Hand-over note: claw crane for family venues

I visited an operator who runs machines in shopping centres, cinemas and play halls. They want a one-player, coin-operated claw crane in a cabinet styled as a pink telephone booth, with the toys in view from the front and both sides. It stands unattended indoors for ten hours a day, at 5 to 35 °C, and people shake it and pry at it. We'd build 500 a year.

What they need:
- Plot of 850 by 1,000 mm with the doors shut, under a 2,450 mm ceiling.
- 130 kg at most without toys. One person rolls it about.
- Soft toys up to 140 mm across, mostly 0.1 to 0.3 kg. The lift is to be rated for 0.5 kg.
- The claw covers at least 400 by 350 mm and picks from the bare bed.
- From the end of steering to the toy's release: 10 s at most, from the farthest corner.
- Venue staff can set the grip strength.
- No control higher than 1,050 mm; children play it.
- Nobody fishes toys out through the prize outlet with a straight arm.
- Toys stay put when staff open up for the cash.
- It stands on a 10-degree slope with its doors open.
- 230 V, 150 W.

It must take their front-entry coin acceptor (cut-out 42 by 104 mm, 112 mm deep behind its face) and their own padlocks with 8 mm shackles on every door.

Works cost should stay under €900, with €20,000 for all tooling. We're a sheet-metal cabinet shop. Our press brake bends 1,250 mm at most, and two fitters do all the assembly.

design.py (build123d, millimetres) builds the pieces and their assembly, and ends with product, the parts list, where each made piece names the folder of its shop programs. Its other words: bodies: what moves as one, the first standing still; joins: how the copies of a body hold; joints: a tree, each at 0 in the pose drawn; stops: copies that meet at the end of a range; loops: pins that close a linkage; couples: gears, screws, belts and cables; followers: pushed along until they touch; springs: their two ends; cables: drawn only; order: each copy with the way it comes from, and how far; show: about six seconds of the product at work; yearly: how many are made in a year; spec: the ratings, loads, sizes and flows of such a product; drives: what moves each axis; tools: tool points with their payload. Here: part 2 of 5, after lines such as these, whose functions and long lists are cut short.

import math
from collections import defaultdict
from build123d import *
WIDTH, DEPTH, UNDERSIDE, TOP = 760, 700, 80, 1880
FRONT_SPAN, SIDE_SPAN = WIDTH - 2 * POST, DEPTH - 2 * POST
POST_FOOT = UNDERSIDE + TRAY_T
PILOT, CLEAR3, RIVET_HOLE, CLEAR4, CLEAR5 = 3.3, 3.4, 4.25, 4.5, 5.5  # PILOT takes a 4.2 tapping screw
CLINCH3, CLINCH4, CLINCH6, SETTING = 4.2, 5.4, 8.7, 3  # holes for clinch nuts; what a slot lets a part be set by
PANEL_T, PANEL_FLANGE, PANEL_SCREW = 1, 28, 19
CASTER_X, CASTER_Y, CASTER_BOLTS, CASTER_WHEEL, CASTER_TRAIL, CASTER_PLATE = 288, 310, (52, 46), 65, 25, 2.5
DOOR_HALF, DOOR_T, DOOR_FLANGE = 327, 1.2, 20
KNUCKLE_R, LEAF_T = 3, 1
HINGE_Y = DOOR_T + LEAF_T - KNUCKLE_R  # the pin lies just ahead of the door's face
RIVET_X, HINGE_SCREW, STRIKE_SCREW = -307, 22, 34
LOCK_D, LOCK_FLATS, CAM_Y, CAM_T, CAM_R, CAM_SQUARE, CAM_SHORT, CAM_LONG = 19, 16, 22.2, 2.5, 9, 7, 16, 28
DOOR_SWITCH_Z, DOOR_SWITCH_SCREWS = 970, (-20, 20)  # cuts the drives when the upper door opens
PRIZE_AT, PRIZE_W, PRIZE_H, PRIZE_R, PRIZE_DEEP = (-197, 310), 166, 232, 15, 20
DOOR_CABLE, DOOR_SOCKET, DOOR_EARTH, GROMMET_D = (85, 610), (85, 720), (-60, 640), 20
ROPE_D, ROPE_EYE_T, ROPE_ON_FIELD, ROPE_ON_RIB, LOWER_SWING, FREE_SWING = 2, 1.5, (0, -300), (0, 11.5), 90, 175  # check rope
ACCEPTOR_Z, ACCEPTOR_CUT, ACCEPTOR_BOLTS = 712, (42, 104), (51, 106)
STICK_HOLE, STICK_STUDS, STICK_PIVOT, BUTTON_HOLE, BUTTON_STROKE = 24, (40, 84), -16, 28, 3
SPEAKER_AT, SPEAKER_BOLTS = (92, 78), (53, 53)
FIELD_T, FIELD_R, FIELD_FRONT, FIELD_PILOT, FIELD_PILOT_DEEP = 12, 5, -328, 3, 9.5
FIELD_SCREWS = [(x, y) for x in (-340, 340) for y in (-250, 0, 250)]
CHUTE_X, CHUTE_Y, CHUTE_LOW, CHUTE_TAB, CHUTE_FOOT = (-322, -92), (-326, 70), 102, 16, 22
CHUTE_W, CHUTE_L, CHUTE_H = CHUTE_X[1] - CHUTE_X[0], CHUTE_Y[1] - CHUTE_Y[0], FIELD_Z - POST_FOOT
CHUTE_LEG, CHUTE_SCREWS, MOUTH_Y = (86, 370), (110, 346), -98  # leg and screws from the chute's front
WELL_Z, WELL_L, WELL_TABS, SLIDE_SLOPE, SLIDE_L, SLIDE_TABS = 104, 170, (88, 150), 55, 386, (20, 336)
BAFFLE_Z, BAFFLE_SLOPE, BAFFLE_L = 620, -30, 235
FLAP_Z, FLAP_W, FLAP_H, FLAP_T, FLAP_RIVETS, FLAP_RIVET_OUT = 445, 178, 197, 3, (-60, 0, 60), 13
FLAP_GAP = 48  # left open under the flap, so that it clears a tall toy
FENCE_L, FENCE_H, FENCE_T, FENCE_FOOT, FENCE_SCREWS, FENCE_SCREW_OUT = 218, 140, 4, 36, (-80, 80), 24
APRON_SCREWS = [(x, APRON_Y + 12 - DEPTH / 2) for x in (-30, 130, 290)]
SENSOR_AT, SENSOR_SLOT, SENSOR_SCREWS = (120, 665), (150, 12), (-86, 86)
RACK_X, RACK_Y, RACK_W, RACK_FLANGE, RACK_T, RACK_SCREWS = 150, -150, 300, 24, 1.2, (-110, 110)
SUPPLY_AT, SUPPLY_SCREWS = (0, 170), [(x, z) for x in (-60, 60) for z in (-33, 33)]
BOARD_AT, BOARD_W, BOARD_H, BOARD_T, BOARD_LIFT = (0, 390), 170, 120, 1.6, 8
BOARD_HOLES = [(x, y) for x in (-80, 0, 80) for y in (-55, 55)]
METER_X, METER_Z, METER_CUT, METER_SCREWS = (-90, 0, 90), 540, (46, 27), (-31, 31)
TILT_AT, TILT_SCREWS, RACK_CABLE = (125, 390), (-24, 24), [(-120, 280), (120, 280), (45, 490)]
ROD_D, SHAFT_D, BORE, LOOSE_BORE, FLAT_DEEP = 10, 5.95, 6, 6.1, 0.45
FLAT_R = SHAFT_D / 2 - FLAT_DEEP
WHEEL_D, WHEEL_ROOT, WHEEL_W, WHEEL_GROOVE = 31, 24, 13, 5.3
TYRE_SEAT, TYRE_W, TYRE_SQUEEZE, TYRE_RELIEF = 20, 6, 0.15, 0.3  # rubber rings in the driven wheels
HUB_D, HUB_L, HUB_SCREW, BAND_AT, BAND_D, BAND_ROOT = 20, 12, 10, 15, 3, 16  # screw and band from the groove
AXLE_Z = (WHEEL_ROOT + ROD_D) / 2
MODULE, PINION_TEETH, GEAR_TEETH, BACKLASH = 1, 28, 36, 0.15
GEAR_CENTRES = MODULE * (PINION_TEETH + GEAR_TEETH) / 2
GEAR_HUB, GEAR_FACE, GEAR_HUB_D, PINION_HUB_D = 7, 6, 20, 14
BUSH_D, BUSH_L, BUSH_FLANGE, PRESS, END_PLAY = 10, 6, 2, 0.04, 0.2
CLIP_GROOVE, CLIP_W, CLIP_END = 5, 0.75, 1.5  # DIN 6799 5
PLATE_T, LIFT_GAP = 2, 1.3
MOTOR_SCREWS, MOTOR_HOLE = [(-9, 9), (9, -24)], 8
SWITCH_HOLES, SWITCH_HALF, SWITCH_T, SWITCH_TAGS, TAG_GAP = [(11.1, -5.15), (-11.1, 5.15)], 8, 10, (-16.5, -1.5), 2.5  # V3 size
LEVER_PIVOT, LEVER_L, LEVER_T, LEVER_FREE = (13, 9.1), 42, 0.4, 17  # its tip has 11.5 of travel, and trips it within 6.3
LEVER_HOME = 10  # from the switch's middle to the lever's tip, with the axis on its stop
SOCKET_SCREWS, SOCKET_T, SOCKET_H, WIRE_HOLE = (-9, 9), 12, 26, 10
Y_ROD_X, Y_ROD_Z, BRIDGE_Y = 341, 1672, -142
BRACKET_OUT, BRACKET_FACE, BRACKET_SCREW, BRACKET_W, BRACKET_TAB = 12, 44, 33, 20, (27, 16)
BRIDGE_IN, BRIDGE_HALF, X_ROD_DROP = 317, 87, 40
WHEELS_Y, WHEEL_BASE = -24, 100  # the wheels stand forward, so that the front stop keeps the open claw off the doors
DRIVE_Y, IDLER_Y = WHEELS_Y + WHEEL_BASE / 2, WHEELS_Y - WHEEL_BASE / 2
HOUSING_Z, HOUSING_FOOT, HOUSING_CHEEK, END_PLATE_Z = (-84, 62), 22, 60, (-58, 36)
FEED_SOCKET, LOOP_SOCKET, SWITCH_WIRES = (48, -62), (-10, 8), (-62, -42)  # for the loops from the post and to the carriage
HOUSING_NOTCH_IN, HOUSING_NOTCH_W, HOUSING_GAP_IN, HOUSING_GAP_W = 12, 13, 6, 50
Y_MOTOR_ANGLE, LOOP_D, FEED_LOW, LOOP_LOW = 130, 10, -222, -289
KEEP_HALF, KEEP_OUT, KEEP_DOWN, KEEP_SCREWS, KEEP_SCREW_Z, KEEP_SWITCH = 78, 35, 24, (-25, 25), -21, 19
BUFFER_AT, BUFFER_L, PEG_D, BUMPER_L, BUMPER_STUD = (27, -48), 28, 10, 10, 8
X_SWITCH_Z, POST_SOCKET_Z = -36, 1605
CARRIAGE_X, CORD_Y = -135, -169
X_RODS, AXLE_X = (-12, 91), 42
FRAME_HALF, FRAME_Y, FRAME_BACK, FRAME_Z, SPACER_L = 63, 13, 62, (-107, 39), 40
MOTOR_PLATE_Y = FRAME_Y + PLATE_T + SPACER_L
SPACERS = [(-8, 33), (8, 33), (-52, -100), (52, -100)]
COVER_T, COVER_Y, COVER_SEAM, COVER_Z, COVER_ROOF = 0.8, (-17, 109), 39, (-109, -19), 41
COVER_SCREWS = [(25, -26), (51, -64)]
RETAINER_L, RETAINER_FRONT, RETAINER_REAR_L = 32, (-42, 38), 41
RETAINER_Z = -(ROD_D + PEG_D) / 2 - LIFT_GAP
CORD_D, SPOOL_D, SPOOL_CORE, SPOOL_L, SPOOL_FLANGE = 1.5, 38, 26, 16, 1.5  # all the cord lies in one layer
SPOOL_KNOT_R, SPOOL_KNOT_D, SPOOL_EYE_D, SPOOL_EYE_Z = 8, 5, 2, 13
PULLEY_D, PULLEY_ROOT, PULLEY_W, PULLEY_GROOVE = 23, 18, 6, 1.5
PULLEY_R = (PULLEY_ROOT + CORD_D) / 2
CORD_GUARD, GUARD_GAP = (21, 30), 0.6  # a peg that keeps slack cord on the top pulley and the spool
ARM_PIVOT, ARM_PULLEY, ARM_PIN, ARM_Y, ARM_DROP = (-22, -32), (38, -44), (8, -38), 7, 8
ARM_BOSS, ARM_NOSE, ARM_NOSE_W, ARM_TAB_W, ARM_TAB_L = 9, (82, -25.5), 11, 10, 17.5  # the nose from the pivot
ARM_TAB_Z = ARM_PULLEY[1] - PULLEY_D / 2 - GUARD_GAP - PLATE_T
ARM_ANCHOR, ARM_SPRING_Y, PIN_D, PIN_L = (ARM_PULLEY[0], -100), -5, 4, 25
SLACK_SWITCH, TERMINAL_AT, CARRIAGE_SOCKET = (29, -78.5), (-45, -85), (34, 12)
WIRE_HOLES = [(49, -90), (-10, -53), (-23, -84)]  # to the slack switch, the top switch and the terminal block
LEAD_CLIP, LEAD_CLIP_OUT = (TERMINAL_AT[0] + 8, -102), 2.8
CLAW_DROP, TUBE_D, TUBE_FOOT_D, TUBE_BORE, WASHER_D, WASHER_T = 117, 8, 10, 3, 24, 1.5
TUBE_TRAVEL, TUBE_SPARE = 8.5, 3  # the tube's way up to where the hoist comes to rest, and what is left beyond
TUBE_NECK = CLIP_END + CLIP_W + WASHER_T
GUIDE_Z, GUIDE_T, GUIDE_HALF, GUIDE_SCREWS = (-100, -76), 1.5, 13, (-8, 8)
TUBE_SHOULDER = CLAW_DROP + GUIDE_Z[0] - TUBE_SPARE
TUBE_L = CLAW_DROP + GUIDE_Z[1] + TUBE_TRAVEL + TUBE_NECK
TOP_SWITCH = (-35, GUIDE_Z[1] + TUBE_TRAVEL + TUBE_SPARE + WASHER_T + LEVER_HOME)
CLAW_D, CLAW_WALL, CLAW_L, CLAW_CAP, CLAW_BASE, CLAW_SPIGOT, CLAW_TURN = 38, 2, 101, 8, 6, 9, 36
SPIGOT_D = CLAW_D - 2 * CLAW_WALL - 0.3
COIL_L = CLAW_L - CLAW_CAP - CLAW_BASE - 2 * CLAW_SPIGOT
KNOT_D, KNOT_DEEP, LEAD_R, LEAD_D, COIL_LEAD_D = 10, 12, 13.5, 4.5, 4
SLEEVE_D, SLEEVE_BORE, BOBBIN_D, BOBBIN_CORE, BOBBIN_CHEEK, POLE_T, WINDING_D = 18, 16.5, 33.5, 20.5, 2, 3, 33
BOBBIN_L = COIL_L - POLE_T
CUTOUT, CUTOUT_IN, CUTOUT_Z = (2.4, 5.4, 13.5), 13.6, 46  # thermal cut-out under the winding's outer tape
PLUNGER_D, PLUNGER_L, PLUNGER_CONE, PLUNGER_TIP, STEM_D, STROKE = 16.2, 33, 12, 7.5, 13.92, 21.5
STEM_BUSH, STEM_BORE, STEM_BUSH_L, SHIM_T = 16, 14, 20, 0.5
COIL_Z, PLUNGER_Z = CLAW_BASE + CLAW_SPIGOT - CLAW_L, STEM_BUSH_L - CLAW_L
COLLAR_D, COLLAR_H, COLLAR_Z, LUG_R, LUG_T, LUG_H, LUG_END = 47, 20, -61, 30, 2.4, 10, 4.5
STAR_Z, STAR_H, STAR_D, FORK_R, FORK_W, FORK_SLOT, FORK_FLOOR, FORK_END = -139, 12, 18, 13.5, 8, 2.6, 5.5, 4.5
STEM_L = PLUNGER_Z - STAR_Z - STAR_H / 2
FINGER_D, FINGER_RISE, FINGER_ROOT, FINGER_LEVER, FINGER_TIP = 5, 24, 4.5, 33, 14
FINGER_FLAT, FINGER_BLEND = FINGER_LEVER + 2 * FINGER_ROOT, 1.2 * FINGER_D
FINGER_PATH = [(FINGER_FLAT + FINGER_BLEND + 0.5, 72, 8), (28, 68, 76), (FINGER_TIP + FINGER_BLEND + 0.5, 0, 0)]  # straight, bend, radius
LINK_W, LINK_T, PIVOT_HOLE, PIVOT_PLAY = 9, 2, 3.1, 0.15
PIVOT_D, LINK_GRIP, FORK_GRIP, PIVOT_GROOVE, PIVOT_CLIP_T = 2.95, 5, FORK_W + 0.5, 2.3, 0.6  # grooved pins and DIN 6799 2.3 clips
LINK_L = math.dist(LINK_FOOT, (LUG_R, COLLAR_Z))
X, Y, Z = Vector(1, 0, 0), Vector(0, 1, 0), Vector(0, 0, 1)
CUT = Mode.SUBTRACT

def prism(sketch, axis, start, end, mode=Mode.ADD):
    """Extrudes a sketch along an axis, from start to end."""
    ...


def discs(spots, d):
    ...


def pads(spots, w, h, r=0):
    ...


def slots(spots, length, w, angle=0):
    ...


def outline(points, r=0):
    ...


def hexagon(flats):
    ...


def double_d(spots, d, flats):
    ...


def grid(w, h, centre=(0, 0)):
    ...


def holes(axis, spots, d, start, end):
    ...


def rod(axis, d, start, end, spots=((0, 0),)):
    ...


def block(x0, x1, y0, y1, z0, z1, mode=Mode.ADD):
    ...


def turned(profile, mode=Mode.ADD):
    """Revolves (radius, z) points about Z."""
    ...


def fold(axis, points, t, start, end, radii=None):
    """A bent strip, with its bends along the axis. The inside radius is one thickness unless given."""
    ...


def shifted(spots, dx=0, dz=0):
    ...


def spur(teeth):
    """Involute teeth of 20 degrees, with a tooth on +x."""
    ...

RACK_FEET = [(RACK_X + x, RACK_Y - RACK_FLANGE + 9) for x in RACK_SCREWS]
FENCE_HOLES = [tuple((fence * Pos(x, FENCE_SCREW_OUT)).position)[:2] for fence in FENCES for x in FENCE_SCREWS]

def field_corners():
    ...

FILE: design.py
def make_playfield():
    with BuildPart() as part:
        extrude(outline(field_corners(), FIELD_R), FIELD_T, dir=Z)
        holes("Z", FIELD_SCREWS + RACK_FEET, FIELD_PILOT, 0, FIELD_PILOT_DEEP)
        holes("Z", FENCE_HOLES + APRON_SCREWS, FIELD_PILOT, 0, FIELD_T)
        holes("Z", [ROPE_ON_FIELD], CLEAR4, 0, FIELD_T)
    return part.part


def make_fence():
    with BuildPart() as part:
        fold("X", [(0, FENCE_H), (0, 0), (FENCE_FOOT, 0)], FENCE_T, -FENCE_L / 2, FENCE_L / 2, [6])
        prism(pads([(0, FENCE_H - 10)], FENCE_L + 2, 20) - pads([(0, FENCE_H / 2)], FENCE_L, FENCE_H, 12), "Y", 0, FENCE_T, CUT)
        holes("Z", [(x, FENCE_SCREW_OUT) for x in FENCE_SCREWS], CLEAR4 + 0.5, 0, FENCE_T)
    return part.part


def chute_leg(x, way):
    """The leg under a side wall, with its foot turned outward."""
    points = [(x - way * PANEL_T, CHUTE_LOW), (x - way * PANEL_T, 0), (x + way * CHUTE_FOOT, 0)]
    fold("Y", points[::way], PANEL_T, *CHUTE_LEG)
    holes("Z", [(x + way * (CHUTE_FOOT - 9), y) for y in CHUTE_SCREWS], CLEAR4 + 0.5, 0, PANEL_T)


def make_chute_front():
    """Left and front wall, with a lap for the right wall."""
    x, axis = PRIZE_AT[0] - CHUTE_X[0], FLAP_Z - POST_FOOT
    with BuildPart() as part:
        fold("Z", [(0, CHUTE_L), (0, 0), (CHUTE_W - PANEL_T, 0), (CHUTE_W - PANEL_T, CHUTE_TAB)], PANEL_T, CHUTE_LOW - POST_FOOT, CHUTE_H)
        chute_leg(0, -1)
        prism(pads([(x, axis - (FLAP_H + FLAP_GAP) / 2 - 1)], FLAP_W + 4, FLAP_H + FLAP_GAP + 10, 3), "Y", 0, PANEL_T, CUT)
        holes("Y", [(x + dx, axis + FLAP_RIVET_OUT) for dx in FLAP_RIVETS], RIVET_HOLE, 0, PANEL_T)
    return part.part


def make_chute_back():
    """Right and back wall, with a lap for the left wall."""
    y, z = SENSOR_AT[0], SENSOR_AT[1] - POST_FOOT
    with BuildPart() as part:
        fold("Z", [(CHUTE_W, 0), (CHUTE_W, CHUTE_L), (PANEL_T, CHUTE_L), (PANEL_T, CHUTE_L - CHUTE_TAB)], PANEL_T, CHUTE_LOW - POST_FOOT, CHUTE_H)
        chute_leg(CHUTE_W, 1)
        prism(slots([(y, z)], *SENSOR_SLOT), "X", CHUTE_W - PANEL_T, CHUTE_W, CUT)
        holes("X", [(y + dy, z) for dy in SENSOR_SCREWS], 3, CHUTE_W - PANEL_T, CHUTE_W)
    return part.part


RAMP_HALF = CHUTE_W / 2 - 3 * PANEL_T  # clears the laps of the walls


def ramp_tabs(start, end):
    """A length of plate, its top on z = 0, with a flange down each wall of the chute."""
    half = CHUTE_W / 2 - PANEL_T
    with BuildPart() as part:
        fold("Y", [(half, -CHUTE_TAB), (half, 0), (-half, 0), (-half, -CHUTE_TAB)], PANEL_T, start, end)
    return part.part


def make_chute_floor():
    """A steep slide from the back wall into a well behind the door, where the prize lies under the flap's swing."""
    slide = Pos(0, WELL_L) * Rot(SLIDE_SLOPE, 0, 0)
    top, tabs = (slide * Pos(0, SLIDE_L)).position, [ramp_tabs(*WELL_TABS), slide * ramp_tabs(*SLIDE_TABS)]
    with BuildPart() as part:
        fold("X", [(top.Y, top.Z), (WELL_L, 0), (0, 0), (0, CHUTE_TAB)], PANEL_T, -RAMP_HALF, RAMP_HALF)
        add(tabs)
    return part.part


def make_baffle():
    tabs = ramp_tabs(CHUTE_TAB + 12, BAFFLE_L - CHUTE_TAB - 4)
    with BuildPart() as part:
        block(-RAMP_HALF, RAMP_HALF, 0, BAFFLE_L, -PANEL_T, 0)
        add(tabs)
    return part.part


def make_prize_flap():
    with BuildPart() as part:
        with BuildSketch():
            with Locations((0, -KNUCKLE_R - 1 - FLAP_H / 2)):
                RectangleRounded(FLAP_W, FLAP_H, 4)
            with Locations(*[(x, -FLAP_RIVET_OUT) for x in FLAP_RIVETS]):
                Circle(RIVET_HOLE / 2, mode=CUT)
        extrude(amount=FLAP_T)
    return part.part


def make_electrics_panel():
    half, foot_y = RACK_W / 2, 9 - RACK_FLANGE
    with BuildPart() as part:
        fold("X", [(-RACK_FLANGE, 0), (RACK_T, 0), (RACK_T, CHUTE_H), (-RACK_FLANGE, CHUTE_H)], RACK_T, -half, half)
        holes("Z", [(x, foot_y) for x in RACK_SCREWS], CLEAR4 + 0.5, 0, CHUTE_H)
        holes("Y", shifted(SUPPLY_SCREWS, *SUPPLY_AT), CLEAR3, 0, RACK_T)
        holes("Y", shifted(BOARD_HOLES, *BOARD_AT), 4.2, 0, RACK_T)  # M3 clinch standoffs
        prism(pads([(x, METER_Z) for x in METER_X], *METER_CUT, 1), "Y", 0, RACK_T, CUT)
        holes("Y", [(x + dx, METER_Z) for x in METER_X for dx in METER_SCREWS] + shifted([(0, dz) for dz in TILT_SCREWS], *TILT_AT), 2.3, 0, RACK_T)
        holes("Y", RACK_CABLE, GROMMET_D, 0, RACK_T)
    return part.part


def make_main_board():
    with BuildPart() as part:
        with BuildSketch():
            Rectangle(BOARD_W, BOARD_H)
            with Locations(*BOARD_HOLES):
                Circle(1.6, mode=CUT)
        extrude(amount=BOARD_T)
    return part.part


# ---------------------------------------------------------------- Wheels, gears, shafts and studs
def bore(d, z0, z1, lead=0.3):
    """A through bore on Z, with a lead-in at each mouth."""
    turned([(0, z0), (d / 2 + lead, z0), (d / 2, z0 + lead), (d / 2, z1 - lead), (d / 2 + lead, z1), (0, z1)], CUT)


def barrel(d, z0, z1, edge=0.4):
    turned([(0, z0), (d / 2 - edge, z0), (d / 2, z0 + edge), (d / 2, z1 - edge), (d / 2 - edge, z1), (0, z1)])


def cove(root_d, r, z):
    """A round-bottomed groove, with straight flanks above its centre."""
    revolve(Plane.XZ * slots([(root_d / 2 + 10, z)], 20, 2 * r), Axis.Z, mode=CUT)


def clip_groove(z):
    turned([(CLIP_GROOVE / 2, z), (BORE, z), (BORE, z + CLIP_W), (CLIP_GROOVE / 2, z + CLIP_W)], CUT)


def blind_hole(d, z, deep):
    """A tapped hole into the end at z; deep is signed."""
    holes("Z", [(0, 0)], d, z, z + deep)


def wheel(bore_d, hub, set_screw):
    """Its groove is centred on z = 0, and the hub points to +z. Those with a hub are driven, and run on a tyre."""
    end = WHEEL_W / 2 + HUB_L * hub
    with BuildPart() as part:
        barrel(WHEEL_D, -WHEEL_W / 2, WHEEL_W / 2)
        cove(WHEEL_ROOT - 2 * TYRE_RELIEF * hub, WHEEL_GROOVE, 0)
        if hub:
            prism(discs([(0, 0)], WHEEL_D) - discs([(0, 0)], TYRE_SEAT), "Z", -TYRE_W / 2, TYRE_W / 2, CUT)
            barrel(HUB_D, 0, end)
            cove(BAND_ROOT, BAND_D / 2, BAND_AT)
        bore(bore_d, -WHEEL_W / 2, end)
        if set_screw:
            holes("X", [(0, HUB_SCREW)], 3, 0, HUB_D)
    return part.part


def make_drive_wheel():
    return wheel(BORE, True, True)


def make_band_wheel():
    return wheel(LOOSE_BORE, True, False)


def make_idler_wheel():
    return wheel(LOOSE_BORE, False, False)


def toothed(teeth, hub_d):
    with BuildPart() as part:
        barrel(hub_d, 0, GEAR_HUB + 1)
        prism(spur(teeth), "Z", GEAR_HUB, GEAR_HUB + GEAR_FACE)
        bore(BORE, 0, GEAR_HUB + GEAR_FACE)
        holes("X", [(0, GEAR_HUB / 2)], 3, 0, hub_d / 2)
    return part.part


def make_pinion():
    return toothed(PINION_TEETH, PINION_HUB_D)


def make_gear():
    return toothed(GEAR_TEETH, GEAR_HUB_D)


def make_spool():
    rim_r, core_r, far = SPOOL_D / 2, SPOOL_CORE / 2, SPOOL_L - SPOOL_FLANGE
    with BuildPart() as part:
        barrel(SPOOL_D, 0, SPOOL_L)
        turned([(core_r, SPOOL_FLANGE), (rim_r, SPOOL_FLANGE), (rim_r, far), (core_r, far)], CUT)
        bore(BORE, 0, SPOOL_L)
        holes("X", [(0, SPOOL_L / 2)], 3, 0, core_r)  # set screw
        holes("Z", [(-SPOOL_KNOT_R, 0)], SPOOL_KNOT_D, 0, SPOOL_L)  # the cord is knotted in here
        holes("X", [(0, SPOOL_EYE_Z)], SPOOL_EYE_D, -core_r, -SPOOL_KNOT_R)
    return part.part


def make_pulley():
    with BuildPart() as part:
        barrel(PULLEY_D, 0, PULLEY_W, 0.3)
        cove(PULLEY_ROOT, PULLEY_GROOVE, PULLEY_W / 2)
        bore(LOOSE_BORE, 0, PULLEY_W)
    return part.part


# Places along the shafts. The cross shaft runs along x from the middle; the carriage's two run along y.
BRIDGE_OUT = BRIDGE_IN + PLATE_T
GEAR_OUT = PLATE_T + BUSH_FLANGE + END_PLAY  # from a plate's inner face to the gear's hub
SPOOL_Y = FRAME_Y - BUSH_FLANGE - END_PLAY - SPOOL_L
WHEEL_Y = (X_RODS[0] - WHEEL_W / 2 - END_PLAY, X_RODS[1] + WHEEL_W / 2 + END_PLAY)
GEAR_SCREW_Y = MOTOR_PLATE_Y + GEAR_OUT + GEAR_HUB / 2
CROSS_HALF = Y_ROD_X + WHEEL_W / 2 + HUB_L
SHAFTS = {  # ends, and the middles of the flats for set screws
    "cross": ((-CROSS_HALF, CROSS_HALF), (-Y_ROD_X - HUB_SCREW, -BRIDGE_IN - GEAR_OUT - GEAR_HUB / 2, BRIDGE_IN + GEAR_OUT + 4, Y_ROD_X + HUB_SCREW)),
    "axle": (WHEEL_Y, (X_RODS[0] + HUB_SCREW, MOTOR_PLATE_Y - 6 - END_PLAY, GEAR_SCREW_Y, X_RODS[1] - HUB_SCREW)),
    "spool": ((WHEEL_Y[0] - CLIP_W - CLIP_END, WHEEL_Y[1] + CLIP_W + CLIP_END),
              (SPOOL_Y + SPOOL_L / 2, GEAR_SCREW_Y, X_RODS[1] - WHEEL_W / 2 - 4 - END_PLAY)),
}
FLAT_L = 6


def shaft(kind):
    (start, end), flats = SHAFTS[kind]
    with BuildPart() as part:
        barrel(SHAFT_D, start, end, 0.5)
        prism(pads([(0, z) for z in flats], BORE, FLAT_L), "X", FLAT_R, BORE, CUT)
        if kind == "spool":
            clip_groove(start + CLIP_END)
            clip_groove(end - CLIP_END - CLIP_W)
    return part.part


def make_cross_shaft():
    return shaft("cross")


def make_drive_axle():
    return shaft("axle")


def make_spool_shaft():
    return shaft("spool")


STUDS = {  # shoulder diameter and length, journal, thread and its depth
    "wheel": (12, Y_ROD_X - WHEEL_W / 2 - BRIDGE_OUT - END_PLAY / 2, WHEEL_W + HUB_L + END_PLAY, 4, 9),
    "pulley": (10, FRAME_Y - PULLEY_W / 2 - END_PLAY / 2, PULLEY_W + END_PLAY, 3, 6),
    "arm": (10, ARM_Y - PULLEY_W / 2 - END_PLAY / 2, PULLEY_W + END_PLAY, 3, 5),
    "pivot": (10, FRAME_Y - ARM_Y + BUSH_FLANGE - BUSH_L - END_PLAY / 2, BUSH_L + END_PLAY, 3, 5),
}


def stud(kind):
    d, shoulder, journal, thread, deep = STUDS[kind]
    with BuildPart() as part:
        barrel(d, 0, shoulder, 0.3)
        barrel(SHAFT_D, 1, shoulder + journal + CLIP_W + CLIP_END, 0.5)
        clip_groove(shoulder + journal)
        blind_hole(thread, 0, deep)
    return part.part


def make_wheel_stud():
    return stud("wheel")


def make_pulley_stud():
    return stud("pulley")


def make_arm_stud():
    return stud("arm")


def make_pivot_stud():
    return stud("pivot")


PEG_THREAD = 10


def peg(length):
    with BuildPart() as part:
        barrel(PEG_D, 0, length, 0.5)
        blind_hole(4, 0, PEG_THREAD)
    return part.part


def make_front_retainer():
    return peg(RETAINER_L)


def make_rear_retainer():
    return peg(RETAINER_REAR_L)


def make_buffer():
    """Carries the left bumper, so that the claw comes home over the middle of the chute."""
    with BuildPart() as part:
        add(peg(BUFFER_L))
        blind_hole(4, BUFFER_L, -PEG_THREAD)
    return part.part


# ---------------------------------------------------------------- Fixed rods and bridge
Y_ROD_L, X_ROD_THREAD = SIDE_SPAN - 1, 13
BRIDGE_RODS = [(CORD_Y + y - BRIDGE_Y, -X_ROD_DROP) for y in X_RODS]
Y_MOTOR = (DRIVE_Y + GEAR_CENTRES * math.cos(math.radians(Y_MOTOR_ANGLE)), AXLE_Z + GEAR_CENTRES * math.sin(math.radians(Y_MOTOR_ANGLE)))
KEEP_Z = -ROD_D / 2 - LIFT_GAP
X_SWITCH_IN = PLATE_T + BUFFER_L + BUMPER_L - COVER_T - LEVER_HOME  # from the housing's outer face
KEEP_SWITCH_Y = KEEP_HALF - LEVER_HOME
KEEP_HOLES = [(WHEELS_Y + y, KEEP_SCREW_Z) for y in KEEP_SCREWS]


def make_y_rod():
    with BuildPart() as part:
        barrel(ROD_D, 0, Y_ROD_L, 0.8)
    return part.part


def make_x_rod():
    with BuildPart() as part:
        barrel(ROD_D, 0, 2 * BRIDGE_IN, 0.5)
        blind_hole(5, 0, X_ROD_THREAD)
        blind_hole(5, 2 * BRIDGE_IN, -X_ROD_THREAD)
    return part.part


def make_rod_bracket():
    """A hat: its feet lie on the post, and its face holds the rod and stops the bridge. The tab meets a switch's lever."""
    face, foot = BRACKET_FACE / 2 - PLATE_T, BRACKET_SCREW + 7
    with BuildPart() as part:
        fold("X", [(0, foot), (0, face), (BRACKET_OUT - PLATE_T, face), (BRACKET_OUT - PLATE_T, -face), (0, -face), (0, -foot)], PLATE_T,
             -BRACKET_W / 2, BRACKET_W / 2)
        block(0, BRACKET_TAB[0], BRACKET_OUT - PLATE_T, BRACKET_OUT, -BRACKET_TAB[1], BRACKET_TAB[1])
        holes("Y", [(0, 0)], ROD_D + 0.2, 0, BRACKET_OUT)
        prism(slots([(0, -BRACKET_SCREW), (0, BRACKET_SCREW)], CLEAR4 + SETTING, CLEAR4), "Y", 0, PLATE_T, CUT)  # to set the gauge
    return part.part


def end_holes():
    """What both ends of the bridge have."""
    holes("X", BRIDGE_RODS, CLEAR5, 0, PLATE_T)
    holes("X", [(DRIVE_Y, AXLE_Z)], BUSH_D, 0, PLATE_T)
    holes("X", [(IDLER_Y, AXLE_Z), BUFFER_AT], CLEAR4, 0, PLATE_T)
    holes("X", KEEP_HOLES, CLINCH4, 0, PLATE_T)


def make_motor_housing():
    (low, high), zone = HOUSING_Z, 2 * PLATE_T + 0.5
    with BuildPart() as part:
        fold("Z", [(HOUSING_CHEEK, BRIDGE_HALF), (0, BRIDGE_HALF), (0, -BRIDGE_HALF), (HOUSING_CHEEK, -BRIDGE_HALF)], PLATE_T, low + zone, high)
        prism(outline([(HOUSING_FOOT, low), (HOUSING_CHEEK + 1, low), (HOUSING_CHEEK + 1, 0)]), "Y", -BRIDGE_HALF, BRIDGE_HALF, CUT)
        fold("Y", [(0, high), (0, low), (HOUSING_FOOT, low)], PLATE_T, zone - BRIDGE_HALF, BRIDGE_HALF - zone)
        notch = [(HOUSING_NOTCH_IN, FEED_SOCKET[0])]
        prism(discs(notch, HOUSING_NOTCH_W) + pads(shifted(notch, 10), 20, LOOP_D), "Z", low, low + PLATE_T, CUT)
        prism(pads([(HOUSING_GAP_IN + 20, 0)], 40, HOUSING_GAP_W, 6), "Z", low, low + PLATE_T, CUT)  # the carriage's loop hangs free in it
        end_holes()
        holes("X", [Y_MOTOR], MOTOR_HOLE, 0, PLATE_T)
        holes("X", [(Y_MOTOR[0] + v, Y_MOTOR[1] + u) for u, v in MOTOR_SCREWS], CLEAR3, 0, PLATE_T)
        holes("X", [SWITCH_WIRES], WIRE_HOLE, 0, PLATE_T)
        holes("X", [(y + dy, z) for y, z in (FEED_SOCKET, LOOP_SOCKET) for dy in SOCKET_SCREWS], CLEAR3, 0, PLATE_T)
        holes("Y", [(X_SWITCH_IN + v, X_SWITCH_Z + u) for u, v in SWITCH_HOLES], CLEAR3, BRIDGE_HALF - PLATE_T, BRIDGE_HALF)
    return part.part


def make_end_plate():
    """The right end of the bridge, with a lip along its top."""
    low, high = END_PLATE_Z
    with BuildPart() as part:
        fold("Y", [(PLATE_T, low), (PLATE_T, high), (PLATE_T - 16, high)], PLATE_T, -BRIDGE_HALF, BRIDGE_HALF - 8)
        end_holes()
    return part.part


def keep_plate(switches):
    """Runs under a fixed rod, so that the bridge can't climb off; its ends meet the rod brackets."""
    with BuildPart() as part:
        fold("Y", [(0, -KEEP_DOWN), (0, 0), (-KEEP_OUT, 0)], PLATE_T, -KEEP_HALF, KEEP_HALF)
        holes("X", [(y, KEEP_SCREW_Z - KEEP_Z) for y in KEEP_SCREWS], CLEAR4, -PLATE_T, 0)
        for side in switches:
            holes("Z", [(u - KEEP_SWITCH, side * (KEEP_SWITCH_Y + v)) for u, v in SWITCH_HOLES], 3.2, -PLATE_T, 0)
    return part.part


def make_switch_bracket():
    return keep_plate((-1, 1))


def make_lift_bracket():
    return keep_plate(())


# ---------------------------------------------------------------- Carriage
AXLES = [(-AXLE_X, AXLE_Z), (AXLE_X, AXLE_Z)]
MOTORS = [(x, z - GEAR_CENTRES) for x, z in AXLES]
GUIDE_HOLES = [(x, sum(GUIDE_Z) / 2) for x in GUIDE_SCREWS]
SWITCH_SCREWS = [(x - u, z + way * v) for (x, z), way in ((TOP_SWITCH, -1), (SLACK_SWITCH, 1)) for u, v in SWITCH_HOLES]
FRONT_PEGS = [(x, RETAINER_Z) for x in RETAINER_FRONT] + [CORD_GUARD]
FRAME_NUTS = GUIDE_HOLES + SWITCH_SCREWS + [TERMINAL_AT, LEAD_CLIP]


def make_carriage_frame():
    face = (FRAME_Y, FRAME_Y + PLATE_T)
    with BuildPart() as part:
        fold("Z", [(-FRAME_HALF, FRAME_BACK), (-FRAME_HALF, FRAME_Y), (FRAME_HALF, FRAME_Y), (FRAME_HALF, FRAME_BACK)], PLATE_T, *FRAME_Z)
        holes("Y", AXLES, BUSH_D, *face)
        holes("Y", [ARM_ANCHOR], PIN_D, *face)
        holes("Y", SPACERS + [(PULLEY_R, AXLE_Z), ARM_PIVOT, ARM_PIN], CLEAR3, *face)
        holes("Y", FRONT_PEGS, CLEAR4, *face)
        holes("Y", WIRE_HOLES, WIRE_HOLE, *face)
        holes("X", [CARRIAGE_SOCKET], WIRE_HOLE, -FRAME_HALF, PLATE_T - FRAME_HALF)
        holes("X", [(CARRIAGE_SOCKET[0] + dy, CARRIAGE_SOCKET[1]) for dy in SOCKET_SCREWS], CLEAR3, -FRAME_HALF, PLATE_T - FRAME_HALF)
        holes("Y", FRAME_NUTS, CLINCH3, *face)
        holes("X", COVER_SCREWS, CLINCH3, -FRAME_HALF, FRAME_HALF)
    return part.part


def make_motor_plate():
    with BuildPart() as part:
        prism(pads([(0, sum(FRAME_Z) / 2)], 2 * (FRAME_HALF - PLATE_T) - 1, FRAME_Z[1] - FRAME_Z[0], 3), "Y", 0, PLATE_T)
        holes("Y", AXLES, BUSH_D, 0, PLATE_T)
        holes("Y", MOTORS, MOTOR_HOLE, 0, PLATE_T)
        holes("Y", SPACERS + [(x - u, z + v) for x, z in MOTORS for u, v in MOTOR_SCREWS], CLEAR3, 0, PLATE_T)
        holes("Y", [(0, RETAINER_Z)], CLEAR4, 0, PLATE_T)
        prism(pads([(0, -62)], 40, 50, 8), "Y", 0, PLATE_T, CUT)  # reach to the motors' terminals
    return part.part


COVER_HALF, COVER_ZONE = FRAME_HALF + COVER_T, 2 * COVER_T + 0.3


def make_front_cover():
    (low, high), front, seam = COVER_Z, COVER_Y[0], COVER_SEAM - 0.4
    with BuildPart() as part:
        fold("Z", [(-COVER_HALF, seam), (-COVER_HALF, front), (COVER_HALF, front), (COVER_HALF, seam)], COVER_T, low + COVER_ZONE, high)
        fold("X", [(front, high), (front, low), (seam, low)], COVER_T, COVER_ZONE - COVER_HALF, COVER_HALF - COVER_ZONE)
        prism(slots([(0, 30), (TERMINAL_AT[0], 30)], 74, 14, 90), "Z", low, low + COVER_T, CUT)  # stop tube and coiled lead
        holes("X", COVER_SCREWS[:1], CLEAR3, -COVER_HALF, COVER_HALF)
    return part.part


def make_rear_cover():
    (low, high), back, seam = COVER_Z, COVER_Y[1], COVER_SEAM + 0.4
    with BuildPart() as part:
        fold("Z", [(COVER_HALF, seam), (COVER_HALF, back), (-COVER_HALF, back), (-COVER_HALF, seam)], COVER_T, low + COVER_ZONE, high)
        fold("X", [(seam, low), (back, low), (back, COVER_ROOF), (seam, COVER_ROOF)], COVER_T, COVER_ZONE - COVER_HALF, COVER_HALF - COVER_ZONE)
        holes("X", COVER_SCREWS[1:], CLEAR3, -COVER_HALF, COVER_HALF)
    return part.part


def make_slack_arm():
    """About its pivot. The stud in its slot stops it both ways, and its nose works the switch.
    The tab under the pulley keeps slack cord in the groove, and takes the spring."""
    pulley, pin, (_, tab) = shifted([ARM_PULLEY, ARM_PIN, (0, ARM_TAB_Z)], -ARM_PIVOT[0], -ARM_PIVOT[1])
    (tip, nose), edge = ARM_NOSE, tab + 2 * PLATE_T + 1
    lie, travel = math.degrees(math.atan2(pin[1], pin[0])), math.hypot(*pin) * math.radians(ARM_DROP)
    with BuildPart() as part:
        with BuildSketch():
            add(outline([(-ARM_BOSS, ARM_BOSS), (-ARM_BOSS, -ARM_BOSS), (ARM_BOSS, -ARM_BOSS), (pulley[0] - 12, edge), (tip - ARM_NOSE_W - 3, edge),
                         (tip - ARM_NOSE_W, nose), (tip, nose), (tip, pulley[1]), (pin[0] + 12, ARM_BOSS)], 3))
            with Locations(Pos(*pin) * Rot(0, 0, lie + 90 + ARM_DROP / 2) * Pos(travel / 2, 0)):
                SlotOverall(travel + SHAFT_D + 0.2, SHAFT_D + 0.6, mode=CUT)
        extrude(amount=PLATE_T)
        fold("X", [(tab, ARM_TAB_L), (tab, 0), (edge + 2, 0)], PLATE_T, pulley[0] - ARM_TAB_W / 2, pulley[0] + ARM_TAB_W / 2)
        for spot, d in (((0, 0), BUSH_D), (pulley, CLEAR3)):
            holes("Z", [spot], d, 0, PLATE_T)
        holes("Y", [(pulley[0], ARM_Y + PLATE_T - ARM_SPRING_Y)], 2.5, tab, tab + PLATE_T)
    return part.part


def make_tube_guide():
    low, high = GUIDE_Z
    with BuildPart() as part:
        fold("X", [(-8, low), (FRAME_Y, low), (FRAME_Y, high), (-8, high)], GUIDE_T, -GUIDE_HALF, GUIDE_HALF)
        holes("Z", [(0, 0)], TUBE_D + 0.3, low, high)
        prism(slots(GUIDE_HOLES, CLEAR3 + SETTING, CLEAR3, 90), "Y", FRAME_Y - GUIDE_T, FRAME_Y, CUT)  # to set it to the top switch
    return part.part


def make_stop_tube():
    with BuildPart() as part:
        barrel(SHAFT_D, 0, TUBE_L, 0.3)
        barrel(TUBE_D, TUBE_NECK + 1, TUBE_L - TUBE_NECK, 0.3)
        barrel(TUBE_FOOT_D, TUBE_NECK, TUBE_SHOULDER, 0.2)  # stops under the guide, and spares the switch
        clip_groove(CLIP_END)
        clip_groove(TUBE_L - CLIP_END - CLIP_W)
        bore(TUBE_BORE, 0, TUBE_L, 0.5)
    return part.part


def make_stop_washer():
    with BuildPart() as part:
        with BuildSketch():
            Circle(WASHER_D / 2)
            Circle(BORE / 2 + 0.1, mode=CUT)
        extrude(amount=WASHER_T)
    return part.part


TUBE_SPRING = (12.5, 0.8, TUBE_SHOULDER + TUBE_SPARE - TUBE_NECK)  # outside, wire, fitted length

ARM_SPRING = (4, 0.5, ARM_TAB_Z - ARM_ANCHOR[1] - PIN_D / 2)


def coil_spring(outer, wire, length):
    with BuildPart() as part:
        rod("Z", outer, 0, length)
        holes("Z", [(0, 0)], outer - 2 * wire, 0, length)
    return part.part


def make_tube_spring():
    return coil_spring(*TUBE_SPRING)


def make_arm_spring():
    return coil_spring(*ARM_SPRING)


# ---------------------------------------------------------------- Claw
CLAW_TUBE_L, CLAW_THREAD = CLAW_L - CLAW_CAP - CLAW_BASE, 5  # the drill's point stays clear of the stem bush's seat
CLAW_SCREWS = (CLAW_SPIGOT / 2, CLAW_TUBE_L - CLAW_SPIGOT / 2)


def claw_plug(head):
    """A head on z = 0 with a spigot above it, tapped on both sides for the tube's screws."""
    barrel(CLAW_D, 0, head, 0.8)
    barrel(SPIGOT_D, 1, head + CLAW_SPIGOT, 0.6)
    for side in (-1, 1):
        holes("Y", [(0, head + CLAW_SPIGOT / 2)], 3, side * SPIGOT_D / 2, side * (SPIGOT_D / 2 - CLAW_THREAD))


def make_claw_cap():
    end = CLAW_CAP + CLAW_SPIGOT
    with BuildPart() as part:
        claw_plug(CLAW_CAP)
        holes("Z", [(0, 0)], TUBE_BORE, 0, end)
        holes("Z", [(0, 0)], KNOT_D, end - KNOT_DEEP, end)
        holes("Z", [(LEAD_R, 0)], LEAD_D, 0, end)
    return part.part


def make_claw_base():
    """Steel, so that the flux comes back from the tube into the plunger's stem."""
    with BuildPart() as part:
        claw_plug(CLAW_BASE)
        bore(STEM_BUSH, 0, CLAW_BASE + CLAW_SPIGOT, 0.5)
    return part.part


def make_claw_tube():
    with BuildPart() as part:
        rod("Z", CLAW_D, 0, CLAW_TUBE_L)
        holes("Z", [(0, 0)], CLAW_D - 2 * CLAW_WALL, 0, CLAW_TUBE_L)
        holes("Y", [(0, z) for z in CLAW_SCREWS], CLEAR3, -CLAW_D, CLAW_D)
    return part.part


def make_coil_bobbin():
    rim_r, core_r, far = BOBBIN_D / 2, BOBBIN_CORE / 2, BOBBIN_L - BOBBIN_CHEEK
    with BuildPart() as part:
        rod("Z", BOBBIN_D, 0, BOBBIN_L)
        turned([(core_r, BOBBIN_CHEEK), (rim_r, BOBBIN_CHEEK), (rim_r, far), (core_r, far)], CUT)
        bore(SLEEVE_D + 0.2, 0, BOBBIN_L)
        holes("Z", [(LEAD_R, 0)], COIL_LEAD_D, far, BOBBIN_L)
    return part.part


def make_guide_sleeve():
    with BuildPart() as part:
        rod("Z", SLEEVE_D, 0, BOBBIN_L)
        holes("Z", [(0, 0)], SLEEVE_BORE, 0, BOBBIN_L)
    return part.part


POLE_DEEP = PLUNGER_CONE - 2
POLE_FLOOR = PLUNGER_Z - COIL_Z + PLUNGER_L + STROKE + SHIM_T
POLE_MOUTH, POLE_MOUTH_D = POLE_FLOOR - POLE_DEEP, PLUNGER_TIP + (PLUNGER_D - PLUNGER_TIP) * POLE_DEEP / PLUNGER_CONE


def make_pole_piece():
    """From the foot of the coil. The plunger's long cone enters its mouth, which spreads the pull over the stroke."""
    with BuildPart() as part:
        barrel(BOBBIN_D, BOBBIN_L, COIL_L, 0.3)
        rod("Z", PLUNGER_D + 0.1, POLE_MOUTH, BOBBIN_L)
        turned([(0, POLE_MOUTH), (POLE_MOUTH_D / 2, POLE_MOUTH), (PLUNGER_TIP / 2, POLE_FLOOR), (0, POLE_FLOOR)], CUT)
        holes("Z", [(LEAD_R, 0)], COIL_LEAD_D, BOBBIN_L, COIL_L)
    return part.part


STEM_THREAD, STEM_SCREW_HOLE, COLLAR_BORE = 10, 4.2, CLAW_D + 0.25


def make_plunger():
    r = PLUNGER_D / 2
    with BuildPart() as part:
        turned([(0, 0), (r - 0.2, 0), (r, 0.2), (r, PLUNGER_L - PLUNGER_CONE), (PLUNGER_TIP / 2, PLUNGER_L), (0, PLUNGER_L)])
        barrel(STEM_D, -STEM_L, 1)
        blind_hole(4, -STEM_L, STEM_THREAD)
    return part.part


def star(d, arm_w, reach, root_r):
    """A disc with three arms, blended at their roots."""
    with BuildSketch() as sketch:
        Circle(d / 2)
        with PolarLocations(0, 3):
            Rectangle(reach, arm_w, align=(Align.MIN, Align.CENTER))
        fillet([v for v in sketch.vertices() if abs(math.hypot(v.X, v.Y) - d / 2) < 0.01], root_r)
    return sketch.sketch


def collar_star():
    return star(COLLAR_D, LUG_T, LUG_R + LUG_END, 2.1)


def hub_star():
    return star(STAR_D, FORK_W, FORK_R + FORK_END, 3.1)


def pivot_holes(r):
    for k in range(3):
        extrude(Plane.XZ.rotated((0, 0, 120 * k)) * discs([(r, 0)], PIVOT_HOLE), FORK_W / 2 + 0.5, both=True, mode=CUT)


def make_link_collar():
    with BuildPart() as part:
        barrel(COLLAR_D, -COLLAR_H / 2, COLLAR_H / 2)
        prism(collar_star(), "Z", -LUG_H / 2, LUG_H / 2)
        bore(COLLAR_BORE, -COLLAR_H / 2, COLLAR_H / 2)
        pivot_holes(LUG_R)
        holes("X", [(0, 0)], 4, -COLLAR_D / 2, 0)
    return part.part


def make_finger_hub():
    with BuildPart() as part:
        prism(hub_star(), "Z", -STAR_H / 2, STAR_H / 2)
        for k in range(3):
            prism(Rot(0, 0, 120 * k) * slots([(FORK_FLOOR + 10, 0)], 20, FORK_SLOT), "Z", -STAR_H / 2, STAR_H / 2, CUT)
        holes("Z", [(0, 0)], STEM_SCREW_HOLE, -STAR_H / 2, STAR_H / 2)
        pivot_holes(FORK_R)
    return part.part


def make_link():
    with BuildPart() as part:
        with BuildSketch():
            with Locations((LINK_L / 2, 0)):
                SlotCenterToCenter(LINK_L, LINK_W)
            with Locations((0, 0), (LINK_L, 0)):
                Circle(PIVOT_HOLE / 2 + 0.05, mode=CUT)
        extrude(amount=LINK_T)
    return part.part


def make_finger():
    """Round rod, curved in the xy plane from its pivot. The root is hammered flat in that plane, the tip across it."""
    thin, wide = 0.4 * FINGER_D, 1.96 * FINGER_D
    here, way, edges = Vector(-FINGER_ROOT, 0), X, []
    for k, (straight, angle, r) in enumerate(FINGER_PATH):
        start, here = here + way * (FINGER_FLAT + FINGER_BLEND) * (k == 0), here + way * straight
        edges.append(Edge.make_line(start, here - way * (FINGER_TIP + FINGER_BLEND) * (angle == 0)))
        if angle:
            axis = Axis(here + way.cross(Z) * r, -Z)
            arc = [axis.position + (here - axis.position).rotate(Axis.Z, -angle * share) for share in (0, 0.5, 1)]
            edges.append(Edge.make_three_point_arc(*arc))
            here, way = arc[2], way.rotate(Axis.Z, -angle)
    root, tip = Plane((-FINGER_ROOT, 0, 0), x_dir=Y, z_dir=X), Plane(here, x_dir=Z, z_dir=-way)
    with BuildPart() as part:
        sweep(root.offset(FINGER_FLAT + FINGER_BLEND) * discs([(0, 0)], FINGER_D), Wire(edges))
        for end, length in ((root, FINGER_FLAT), (tip, FINGER_TIP)):
            extrude(end * slots([(0, 0)], wide, thin), length)
            loft([end.offset(length) * slots([(0, 0)], wide, thin), end.offset(length + FINGER_BLEND) * discs([(0, 0)], FINGER_D)], ruled=True)
        holes("Z", [(0, 0), (FINGER_LEVER, 0)], PIVOT_HOLE, -FINGER_D, FINGER_D)
    return part.part


# ---------------------------------------------------------------- Bought: fasteners
HEADS = {"ISO7045": {3: (5.6, 2.4), 4: (8, 3.1), 5: (9.5, 3.7)}, "ISO7380": {6: (10.5, 3.3)},
         "TAPPING": {2.9: (5.5, 2.4), 4.2: (8, 3.5), 6.3: (12, 5.2)}}


def screw(standard, d, length):
    head_d, head_h = HEADS[standard][d]
    r, point = head_d / 2, (0.1 * d, 0.8 * d) if standard == "TAPPING" else (0.38 * d, 0.12 * d)
    with BuildPart() as part:
        turned([(0, -length), (point[0], -length), (d / 2, point[1] - length), (d / 2, 0), (r, 0), (r, 0.45 * head_h), (0.6 * r, head_h),
                (0, head_h)])
        recess = hexagon(d * 2 / 3 - 0.2) if standard == "ISO7380" else pads([(0, 0)], d * 0.9, d / 5) + pads([(0, 0)], d / 5, d * 0.9)
        prism(recess, "Z", 0.4 * head_h, head_h, CUT)
    return part.part


def security_screw():
    with BuildPart() as part:
        add(screw("TAPPING", 4.2, 9.5))
        rod("Z", 4.6, 1, 3.5)
        prism(hexagon(3.4) - discs([(0, 0)], 1.5), "Z", 1.4, 3.5, CUT)  # six lobes round a pin
    return part.part


def set_screw(d, length):
    with BuildPart() as part:
        barrel(d, -length, 0, 0.12 * d)
        prism(hexagon(d / 2), "Z", -length / 3, 0, CUT)
    return part.part


def nut(d, flats, height):
    with BuildPart() as part:
        extrude(hexagon(flats), height)
        holes("Z", [(0, 0)], d, 0, height)
    return part.part


def lock_nut(d, flats, height, top):
    with BuildPart() as part:
        extrude(hexagon(flats), height)
        rod("Z", flats - 0.5, height, top)
        holes("Z", [(0, 0)], d, 0, top)
    return part.part


def sleeve(steps, bore_d=0):
    """A round part from (diameter, from, to) steps."""
    with BuildPart() as part:
        for step in steps:
            rod("Z", *step)
        if bore_d:
            holes("Z", [(0, 0)], bore_d, min(s[1] for s in steps), max(s[2] for s in steps))
    return part.part


def rivet(d, grip):
    r, h = 0.875 * d, 0.6 * d
    with BuildPart() as part:
        with BuildSketch(Plane.XZ):
            with BuildLine():
                Polyline((r, 0), (d / 2, 0), (d / 2, -grip), (r, -grip))
                ThreePointArc((r, -grip), (0.6 * r, -grip - 0.72 * h), (0, -grip - h))
                Line((0, -grip - h), (0, h))
                ThreePointArc((0, h), (0.6 * r, 0.72 * h), (r, 0))
            make_face()
        revolve(axis=Axis.Z)
    return part.part


def e_clip(groove, outer, t):
    with BuildPart() as part:
        rod("Z", outer, 0, t)
        holes("Z", [(0, 0)], groove, 0, t)
        block(0, outer, -0.41 * groove, 0.41 * groove, 0, t, CUT)
    return part.part


def pivot_pin(grip):
    """Its head lies on z = 0. The groove's edge sets the side play, so that nothing can clamp the joint."""
    neck = -grip - PIVOT_CLIP_T - 0.05
    return sleeve([(5, 0, 1), (PIVOT_D, -grip, 0), (PIVOT_GROOVE, neck, -grip), (PIVOT_D, neck - 1, neck)])


def shaft_collar():
    with BuildPart() as part:
        barrel(12, 0, 8)
        bore(BORE, 0, 8)
        holes("X", [(0, 4)], 3, 0, 6)
    return part.part


# ---------------------------------------------------------------- Bought: cabinet hardware
def caster_plate():
    with BuildPart() as part:
        prism(pads([(0, 0)], 70, 62, 7), "Z", -CASTER_PLATE, 0)
        rod("Z", 44, -8, -CASTER_PLATE)
        rod("Z", 12, -15, -8)
        rod("Z", 18, -17, -14.6)
        holes("Z", grid(*CASTER_BOLTS), 7, -CASTER_PLATE, 0)
    return part.part


CASTER_AXLE = (CASTER_TRAIL, CASTER_WHEEL / 2 - UNDERSIDE)


def caster_fork():
    x, z = CASTER_AXLE
    with BuildPart() as part:
        rod("Z", 44, -14.5, -8)
        for y in (-16, 13.5):
            prism(outline([(-14, -12), (26, -12), (x + 10, z - 9), (x - 5, z - 9)], 4), "Y", y, y + 2.5)
        rod("Y", 8, -16, 16, [CASTER_AXLE])
        for y in (-17.5, 16):
            rod("Y", 10, y, y + 1.5, [CASTER_AXLE])
        block(15, x + CASTER_WHEEL / 2 + 2, -11, 11, -13, -11)  # brake pedal
        holes("Z", [(0, 0)], 12.1, -14.5, -8)
    return part.part


def caster_hub():
    with BuildPart() as part:
        half = [(4.05, 13.3), (8, 13.3), (9, 8), (20, 8), (22, 12.5), (26, 12.5)]
        turned(half + [(r, -z) for r, z in reversed(half)])
    return part.part


def caster_tread():
    with BuildPart() as part:
        rod("Z", CASTER_WHEEL, -12.5, 12.5)
        fillet(part.edges().filter_by(GeomType.CIRCLE), 5)
        holes("Z", [(0, 0)], 52, -12.5, 12.5)
    return part.part


def hinge_leaf(length, pin, x, y, axis, spots, d):
    """One leaf of a piano hinge on Z: every other knuckle, and the pin if it is the fixed leaf."""
    pitch = length / 9
    with BuildPart() as part:
        block(*x, *y, 0, length)
        for k in range(9):
            if (k % 2 == 0) == pin:
                rod("Z", 2 * KNUCKLE_R, k * pitch + 0.1 * (k > 0), (k + 1) * pitch - 0.1 * (k < 8))
            else:
                holes("Z", [(0, 0)], 2 * KNUCKLE_R + 0.6, k * pitch - 0.1, (k + 1) * pitch + 0.1)
        rod("Z", 2.5, 0, length) if pin else holes("Z", [(0, 0)], 2.6, 0, length)
        holes(axis, spots, d, -KNUCKLE_R, KNUCKLE_R)
    return part.part


LEAF = (KNUCKLE_R - LEAF_T, KNUCKLE_R)
HINGE_INSET, COIN_HINGE_L, FLAP_HINGE_L = 5, 300, 160


def post_leaf(door, screws):
    foot = door[0] + HINGE_INSET
    return hinge_leaf(door[1] - HINGE_INSET - foot, True, (-LEAF[1], -LEAF[0]), (0, 31), "X",
                      [(HINGE_SCREW - HINGE_Y, z - foot) for z in screws], CLEAR4)


def door_leaf(door, rivets):
    foot = door[0] + HINGE_INSET
    return hinge_leaf(door[1] - HINGE_INSET - foot, False, (0, 28), LEAF, "Y", [(RIVET_X + DOOR_HALF, z - foot) for z in rivets], 4.1)


def flat_leaf(length, pin, out, heights, d):
    side = 1 if pin else -1
    return hinge_leaf(length, pin, (0, side * (out + 6)), LEAF, "Y", [(side * out, length / 2 + z) for z in heights], d)


def lock_barrel():
    with BuildPart() as part:
        turned([(0, 0), (12, 0), (12, 1), (9.5, 3.5), (0, 3.5)])
        prism(double_d([(0, 0)], LOCK_D, LOCK_FLATS), "Z", -20, 0)
        holes("Z", [(0, 0)], 12.1, -20, 3.5)
        holes("Z", [(0, 0)], 14.2, 1.5, 3.5)
    return part.part


def lock_plug():
    end = 0.1 - CAM_Y - CAM_T
    with BuildPart() as part:
        for step in ((14, 1.6, 3.5), (12, -20.1, 1.6), (14, -CAM_Y, -20.1)):
            rod("Z", *step)
        prism(pads([(0, 0)], CAM_SQUARE, CAM_SQUARE, 0.5), "Z", end, -CAM_Y)
        prism(discs([(0, 0)], 9.5) - discs([(0, 0)], 6), "Z", 0, 3.5, CUT)  # tubular keyway
        blind_hole(4, end, 9)
    return part.part


def coin_acceptor():
    """Its face lies on z = 0 and looks to +z."""
    with BuildPart() as part:
        prism(pads([(0, 0)], 62, 124, 5), "Z", 0, 3)
        prism(pads([(0, 0)], ACCEPTOR_CUT[0] - 2, ACCEPTOR_CUT[1] - 4), "Z", -112, 0)
        prism(slots([(-3, 36)], 42, 24, 90), "Z", 3, 6)
        block(-4.5, -1.5, 21, 51, -10, 6, CUT)  # coin slot
        rod("Z", 20, 3, 6, [(-6, 4)])
        rod("Z", 14, 6, 13, [(-6, 4)])  # return button
        prism(pads([(-3, -36)], 26, 38, 6), "Z", 3, 12)
        block(-6.5, 0.5, -50, -21, -10, 12, CUT)  # return cup
        block(-10, -6, -50, -42, -100, -70, CUT)  # outlet to the cash box
        holes("Z", grid(*ACCEPTOR_BOLTS), CLEAR3, 0, 3)
    return part.part


STICK_TILT, STICK_D, STICK_TOP, STICK_PLATE = 10, 9, 33, 1.5


def stick_base():
    flare = lambda dz: STICK_D / 2 / math.cos(math.radians(STICK_TILT)) + 0.03 + dz * math.tan(math.radians(STICK_TILT))
    with BuildPart() as part:
        prism(pads([(0, 0)], 56, 98, 4), "Z", -STICK_PLATE, 0)
        prism(pads([(0, 0)], 54, 62, 3), "Z", -34, -STICK_PLATE)
        turned([(0, -34), (flare(34 + STICK_PIVOT), -34), (flare(0), STICK_PIVOT), (flare(-STICK_PIVOT), 0), (0, 0)], CUT)
        with Locations((0, 0, STICK_PIVOT)):
            Sphere(9.05, mode=CUT)
        holes("Z", grid(*STICK_STUDS), CLEAR4, -STICK_PLATE, 0)
    return part.part


def stick_lever():
    with BuildPart() as part:
        rod("Z", STICK_D, -32, STICK_TOP)
        rod("Z", 6, STICK_TOP, STICK_TOP + 10)
        with Locations((0, 0, STICK_PIVOT)):
            Sphere(9)
    return part.part


def stick_knob():
    with BuildPart() as part:
        with BuildSketch(Plane.XZ):
            with BuildLine():
                Polyline((0, 45), (0, 0), (10, 0), (20, 17))
                ThreePointArc((20, 17), (18.5, 36.5), (0, 45))
            make_face()
        revolve(axis=Axis.Z)
        blind_hole(6, 0, 12)
    return part.part


def button_body():
    with BuildPart() as part:
        turned([(0, 5), (21, 5), (24, 2), (24, 0), (BUTTON_HOLE / 2, 0), (BUTTON_HOLE / 2, -26), (0, -26)])
        block(-10, 10, -5, 5, -48, -26)  # its microswitch
        for step in ((34.4, 1, 5), (10.2, -10, 1), (14, -12 - BUTTON_STROKE - 0.5, -10)):
            holes("Z", [(0, 0)], *step)
    return part.part


def button_plunger():
    with BuildPart() as part:
        turned([(0, 11), (9, 10.4), (15, 8.6), (17, 6.5), (17, 1 + BUTTON_STROKE), (5, 1 + BUTTON_STROKE), (5, -10), (6.5, -10),
                (6.5, -12), (0, -12)])
    return part.part


def eared(body, back, ears, d, t=1.5):
    """A unit with a flange on z = 0 and two fixing holes on x. Its body reaches from -back to its height."""
    w, h, high = body
    with BuildPart() as part:
        prism(pads([(0, 0)], ears[1] - ears[0] + 9, h + 4 * bool(back), 2), "Z", 0, t)
        prism(pads([(0, 0)], w, h, 1), "Z", -back, high)
        holes("Z", [(x, 0) for x in ears], d, 0, t)
    return part.part


def door_switch():
    """Its plunger points to -y, and is drawn as the shut door presses it."""
    with BuildPart() as part:
        add(eared((30, 16, 12), 0, DOOR_SWITCH_SCREWS, 3.2))
        rod("Y", 6, DOOR_FLANGE - STRIKE_SCREW, 0, [(0, 5)])
    return part.part


def speaker():
    with BuildPart() as part:
        prism(pads([(0, 0)], 66, 66, 8), "Z", 0, 1.5)
        turned([(0, 1.5), (30, 1.5), (16, 16), (18, 16), (18, 28), (0, 28)])
        turned([(0, 0), (28, 0), (8, 12), (0, 10)], CUT)
        holes("Z", grid(*SPEAKER_BOLTS), CLEAR3, 0, 1.5)
    return part.part


def power_supply():
    with BuildPart() as part:
        block(-99, 99, -49, 49, 0, 38)
        block(83, 99, -44, 44, 20, 38, CUT)  # step of the covered terminals
        prism(slots([(-70 + 12 * k, 0) for k in range(12)], 70, 4, 90), "Z", 37, 38, CUT)
        holes("Z", SUPPLY_SCREWS, 3, 0, 6)
    return part.part


# ---------------------------------------------------------------- Bought: gantry
MOTOR_TAPS, MOTOR_END, MOTOR_TAG = [(x, y) for x in (-9, 9) for y in (9, -24)], -76, 10


def gearmotor_case():
    """Worm gearbox 46 x 32 with its output on Z and its mounting face on z = 0; the motor points to -y."""
    with BuildPart() as part:
        prism(pads([(0, -8)], 32, 46, 3), "Z", -26, 0)
        rod("Y", 28, MOTOR_END + 2, -31, [(0, -14.5)])
        rod("Y", 10, MOTOR_END, MOTOR_END + 2, [(0, -14.5)])
        prism(pads([(-MOTOR_TAG, -14.5), (MOTOR_TAG, -14.5)], 0.6, 3), "Y", MOTOR_END - 2, MOTOR_END + 2)
        holes("Z", [(0, 0)], BORE, -20, 0)
        holes("Z", [(0, 0)], 16.2, -14.1, -7.9)
        holes("Z", MOTOR_TAPS, 3, -6, 0)
    return part.part


def gearmotor_shaft():
    with BuildPart() as part:
        barrel(SHAFT_D, -19.5, 17)
        rod("Z", 16, -14, -8)
        block(FLAT_R, BORE, -BORE, BORE, 3, 17, CUT)
    return part.part


def switch_body():
    """Miniature microswitch, 28 x 16 x 10, with its button and the ears of its lever toward +y."""
    (x, y), (tag_x, tag_y) = LEVER_PIVOT, SWITCH_TAGS
    with BuildPart() as part:
        prism(pads([(0, 0)], 28, 2 * SWITCH_HALF, 1.5), "Z", -SWITCH_T / 2, SWITCH_T / 2)
        prism(pads([(tag_x + 1.5, tag_y + side * TAG_GAP) for side in (-1, 1)], 3, 0.6), "Z", -1.5, 1.5)
        block(x - 4.5, x - 2, SWITCH_HALF, y - LEVER_T / 2, -2, 2)
        for z in (-3.5, 2.1):
            prism(slots([(x, y - 1.2)], 4, 1.6, 90), "Z", z, z + 1.4)
        holes("Z", [LEVER_PIVOT], 0.9, -3.5, 3.5)
        holes("Z", SWITCH_HOLES, 3.1, -SWITCH_T / 2, SWITCH_T / 2)
    return part.part


def switch_lever():
    """Along -x from its pivot. Its tail comes to rest on the end of the case."""
    free, drop = math.radians(LEVER_FREE), 3.5
    tail = (14 - LEVER_PIVOT[0] + drop * math.sin(free)) / math.cos(free)
    with BuildPart() as part:
        block(-LEVER_L, tail, -LEVER_T / 2, LEVER_T / 2, -2, 2)
        block(tail, tail + LEVER_T, -drop, LEVER_T / 2, -2, 2)
        rod("Z", 0.8, -3.5, 3.5)
    return part.part


def coil_winding():
    top = BOBBIN_L - BOBBIN_CHEEK
    with BuildPart() as part:
        add(sleeve([(WINDING_D, BOBBIN_CHEEK, top)], BOBBIN_CORE))
        block(CUTOUT_IN, WINDING_D, -CUTOUT[1] / 2, CUTOUT[1] / 2, CUTOUT_Z, top, CUT)
    return part.part


def thermal_cutout():
    t, w, length = CUTOUT
    with BuildPart() as part:
        prism(pads([(t / 2, 0)], t, w, 0.6), "Z", 0, length)
    return part.part


def socket():
    """Keyed plug and socket, screwed down on z = 0; the plug enters from -y."""
    with BuildPart() as part:
        prism(pads([(0, 0)], 25, SOCKET_H, 1.5), "Z", 0, 2)
        prism(pads([(0, 0)], 11.5, SOCKET_H, 1), "Z", 0, SOCKET_T)
        holes("Z", [(x, 0) for x in SOCKET_SCREWS], 3.2, 0, 2)
    return part.part


def terminal_block():
    with BuildPart() as part:
        prism(pads([(0, 0)], 17, 16, 1), "Z", 0, SWITCH_T)
        rod("Z", 4.5, SWITCH_T, 13, grid(11, 10))
        holes("Z", [(0, 0)], 3.2, 0, SWITCH_T)
    return part.part
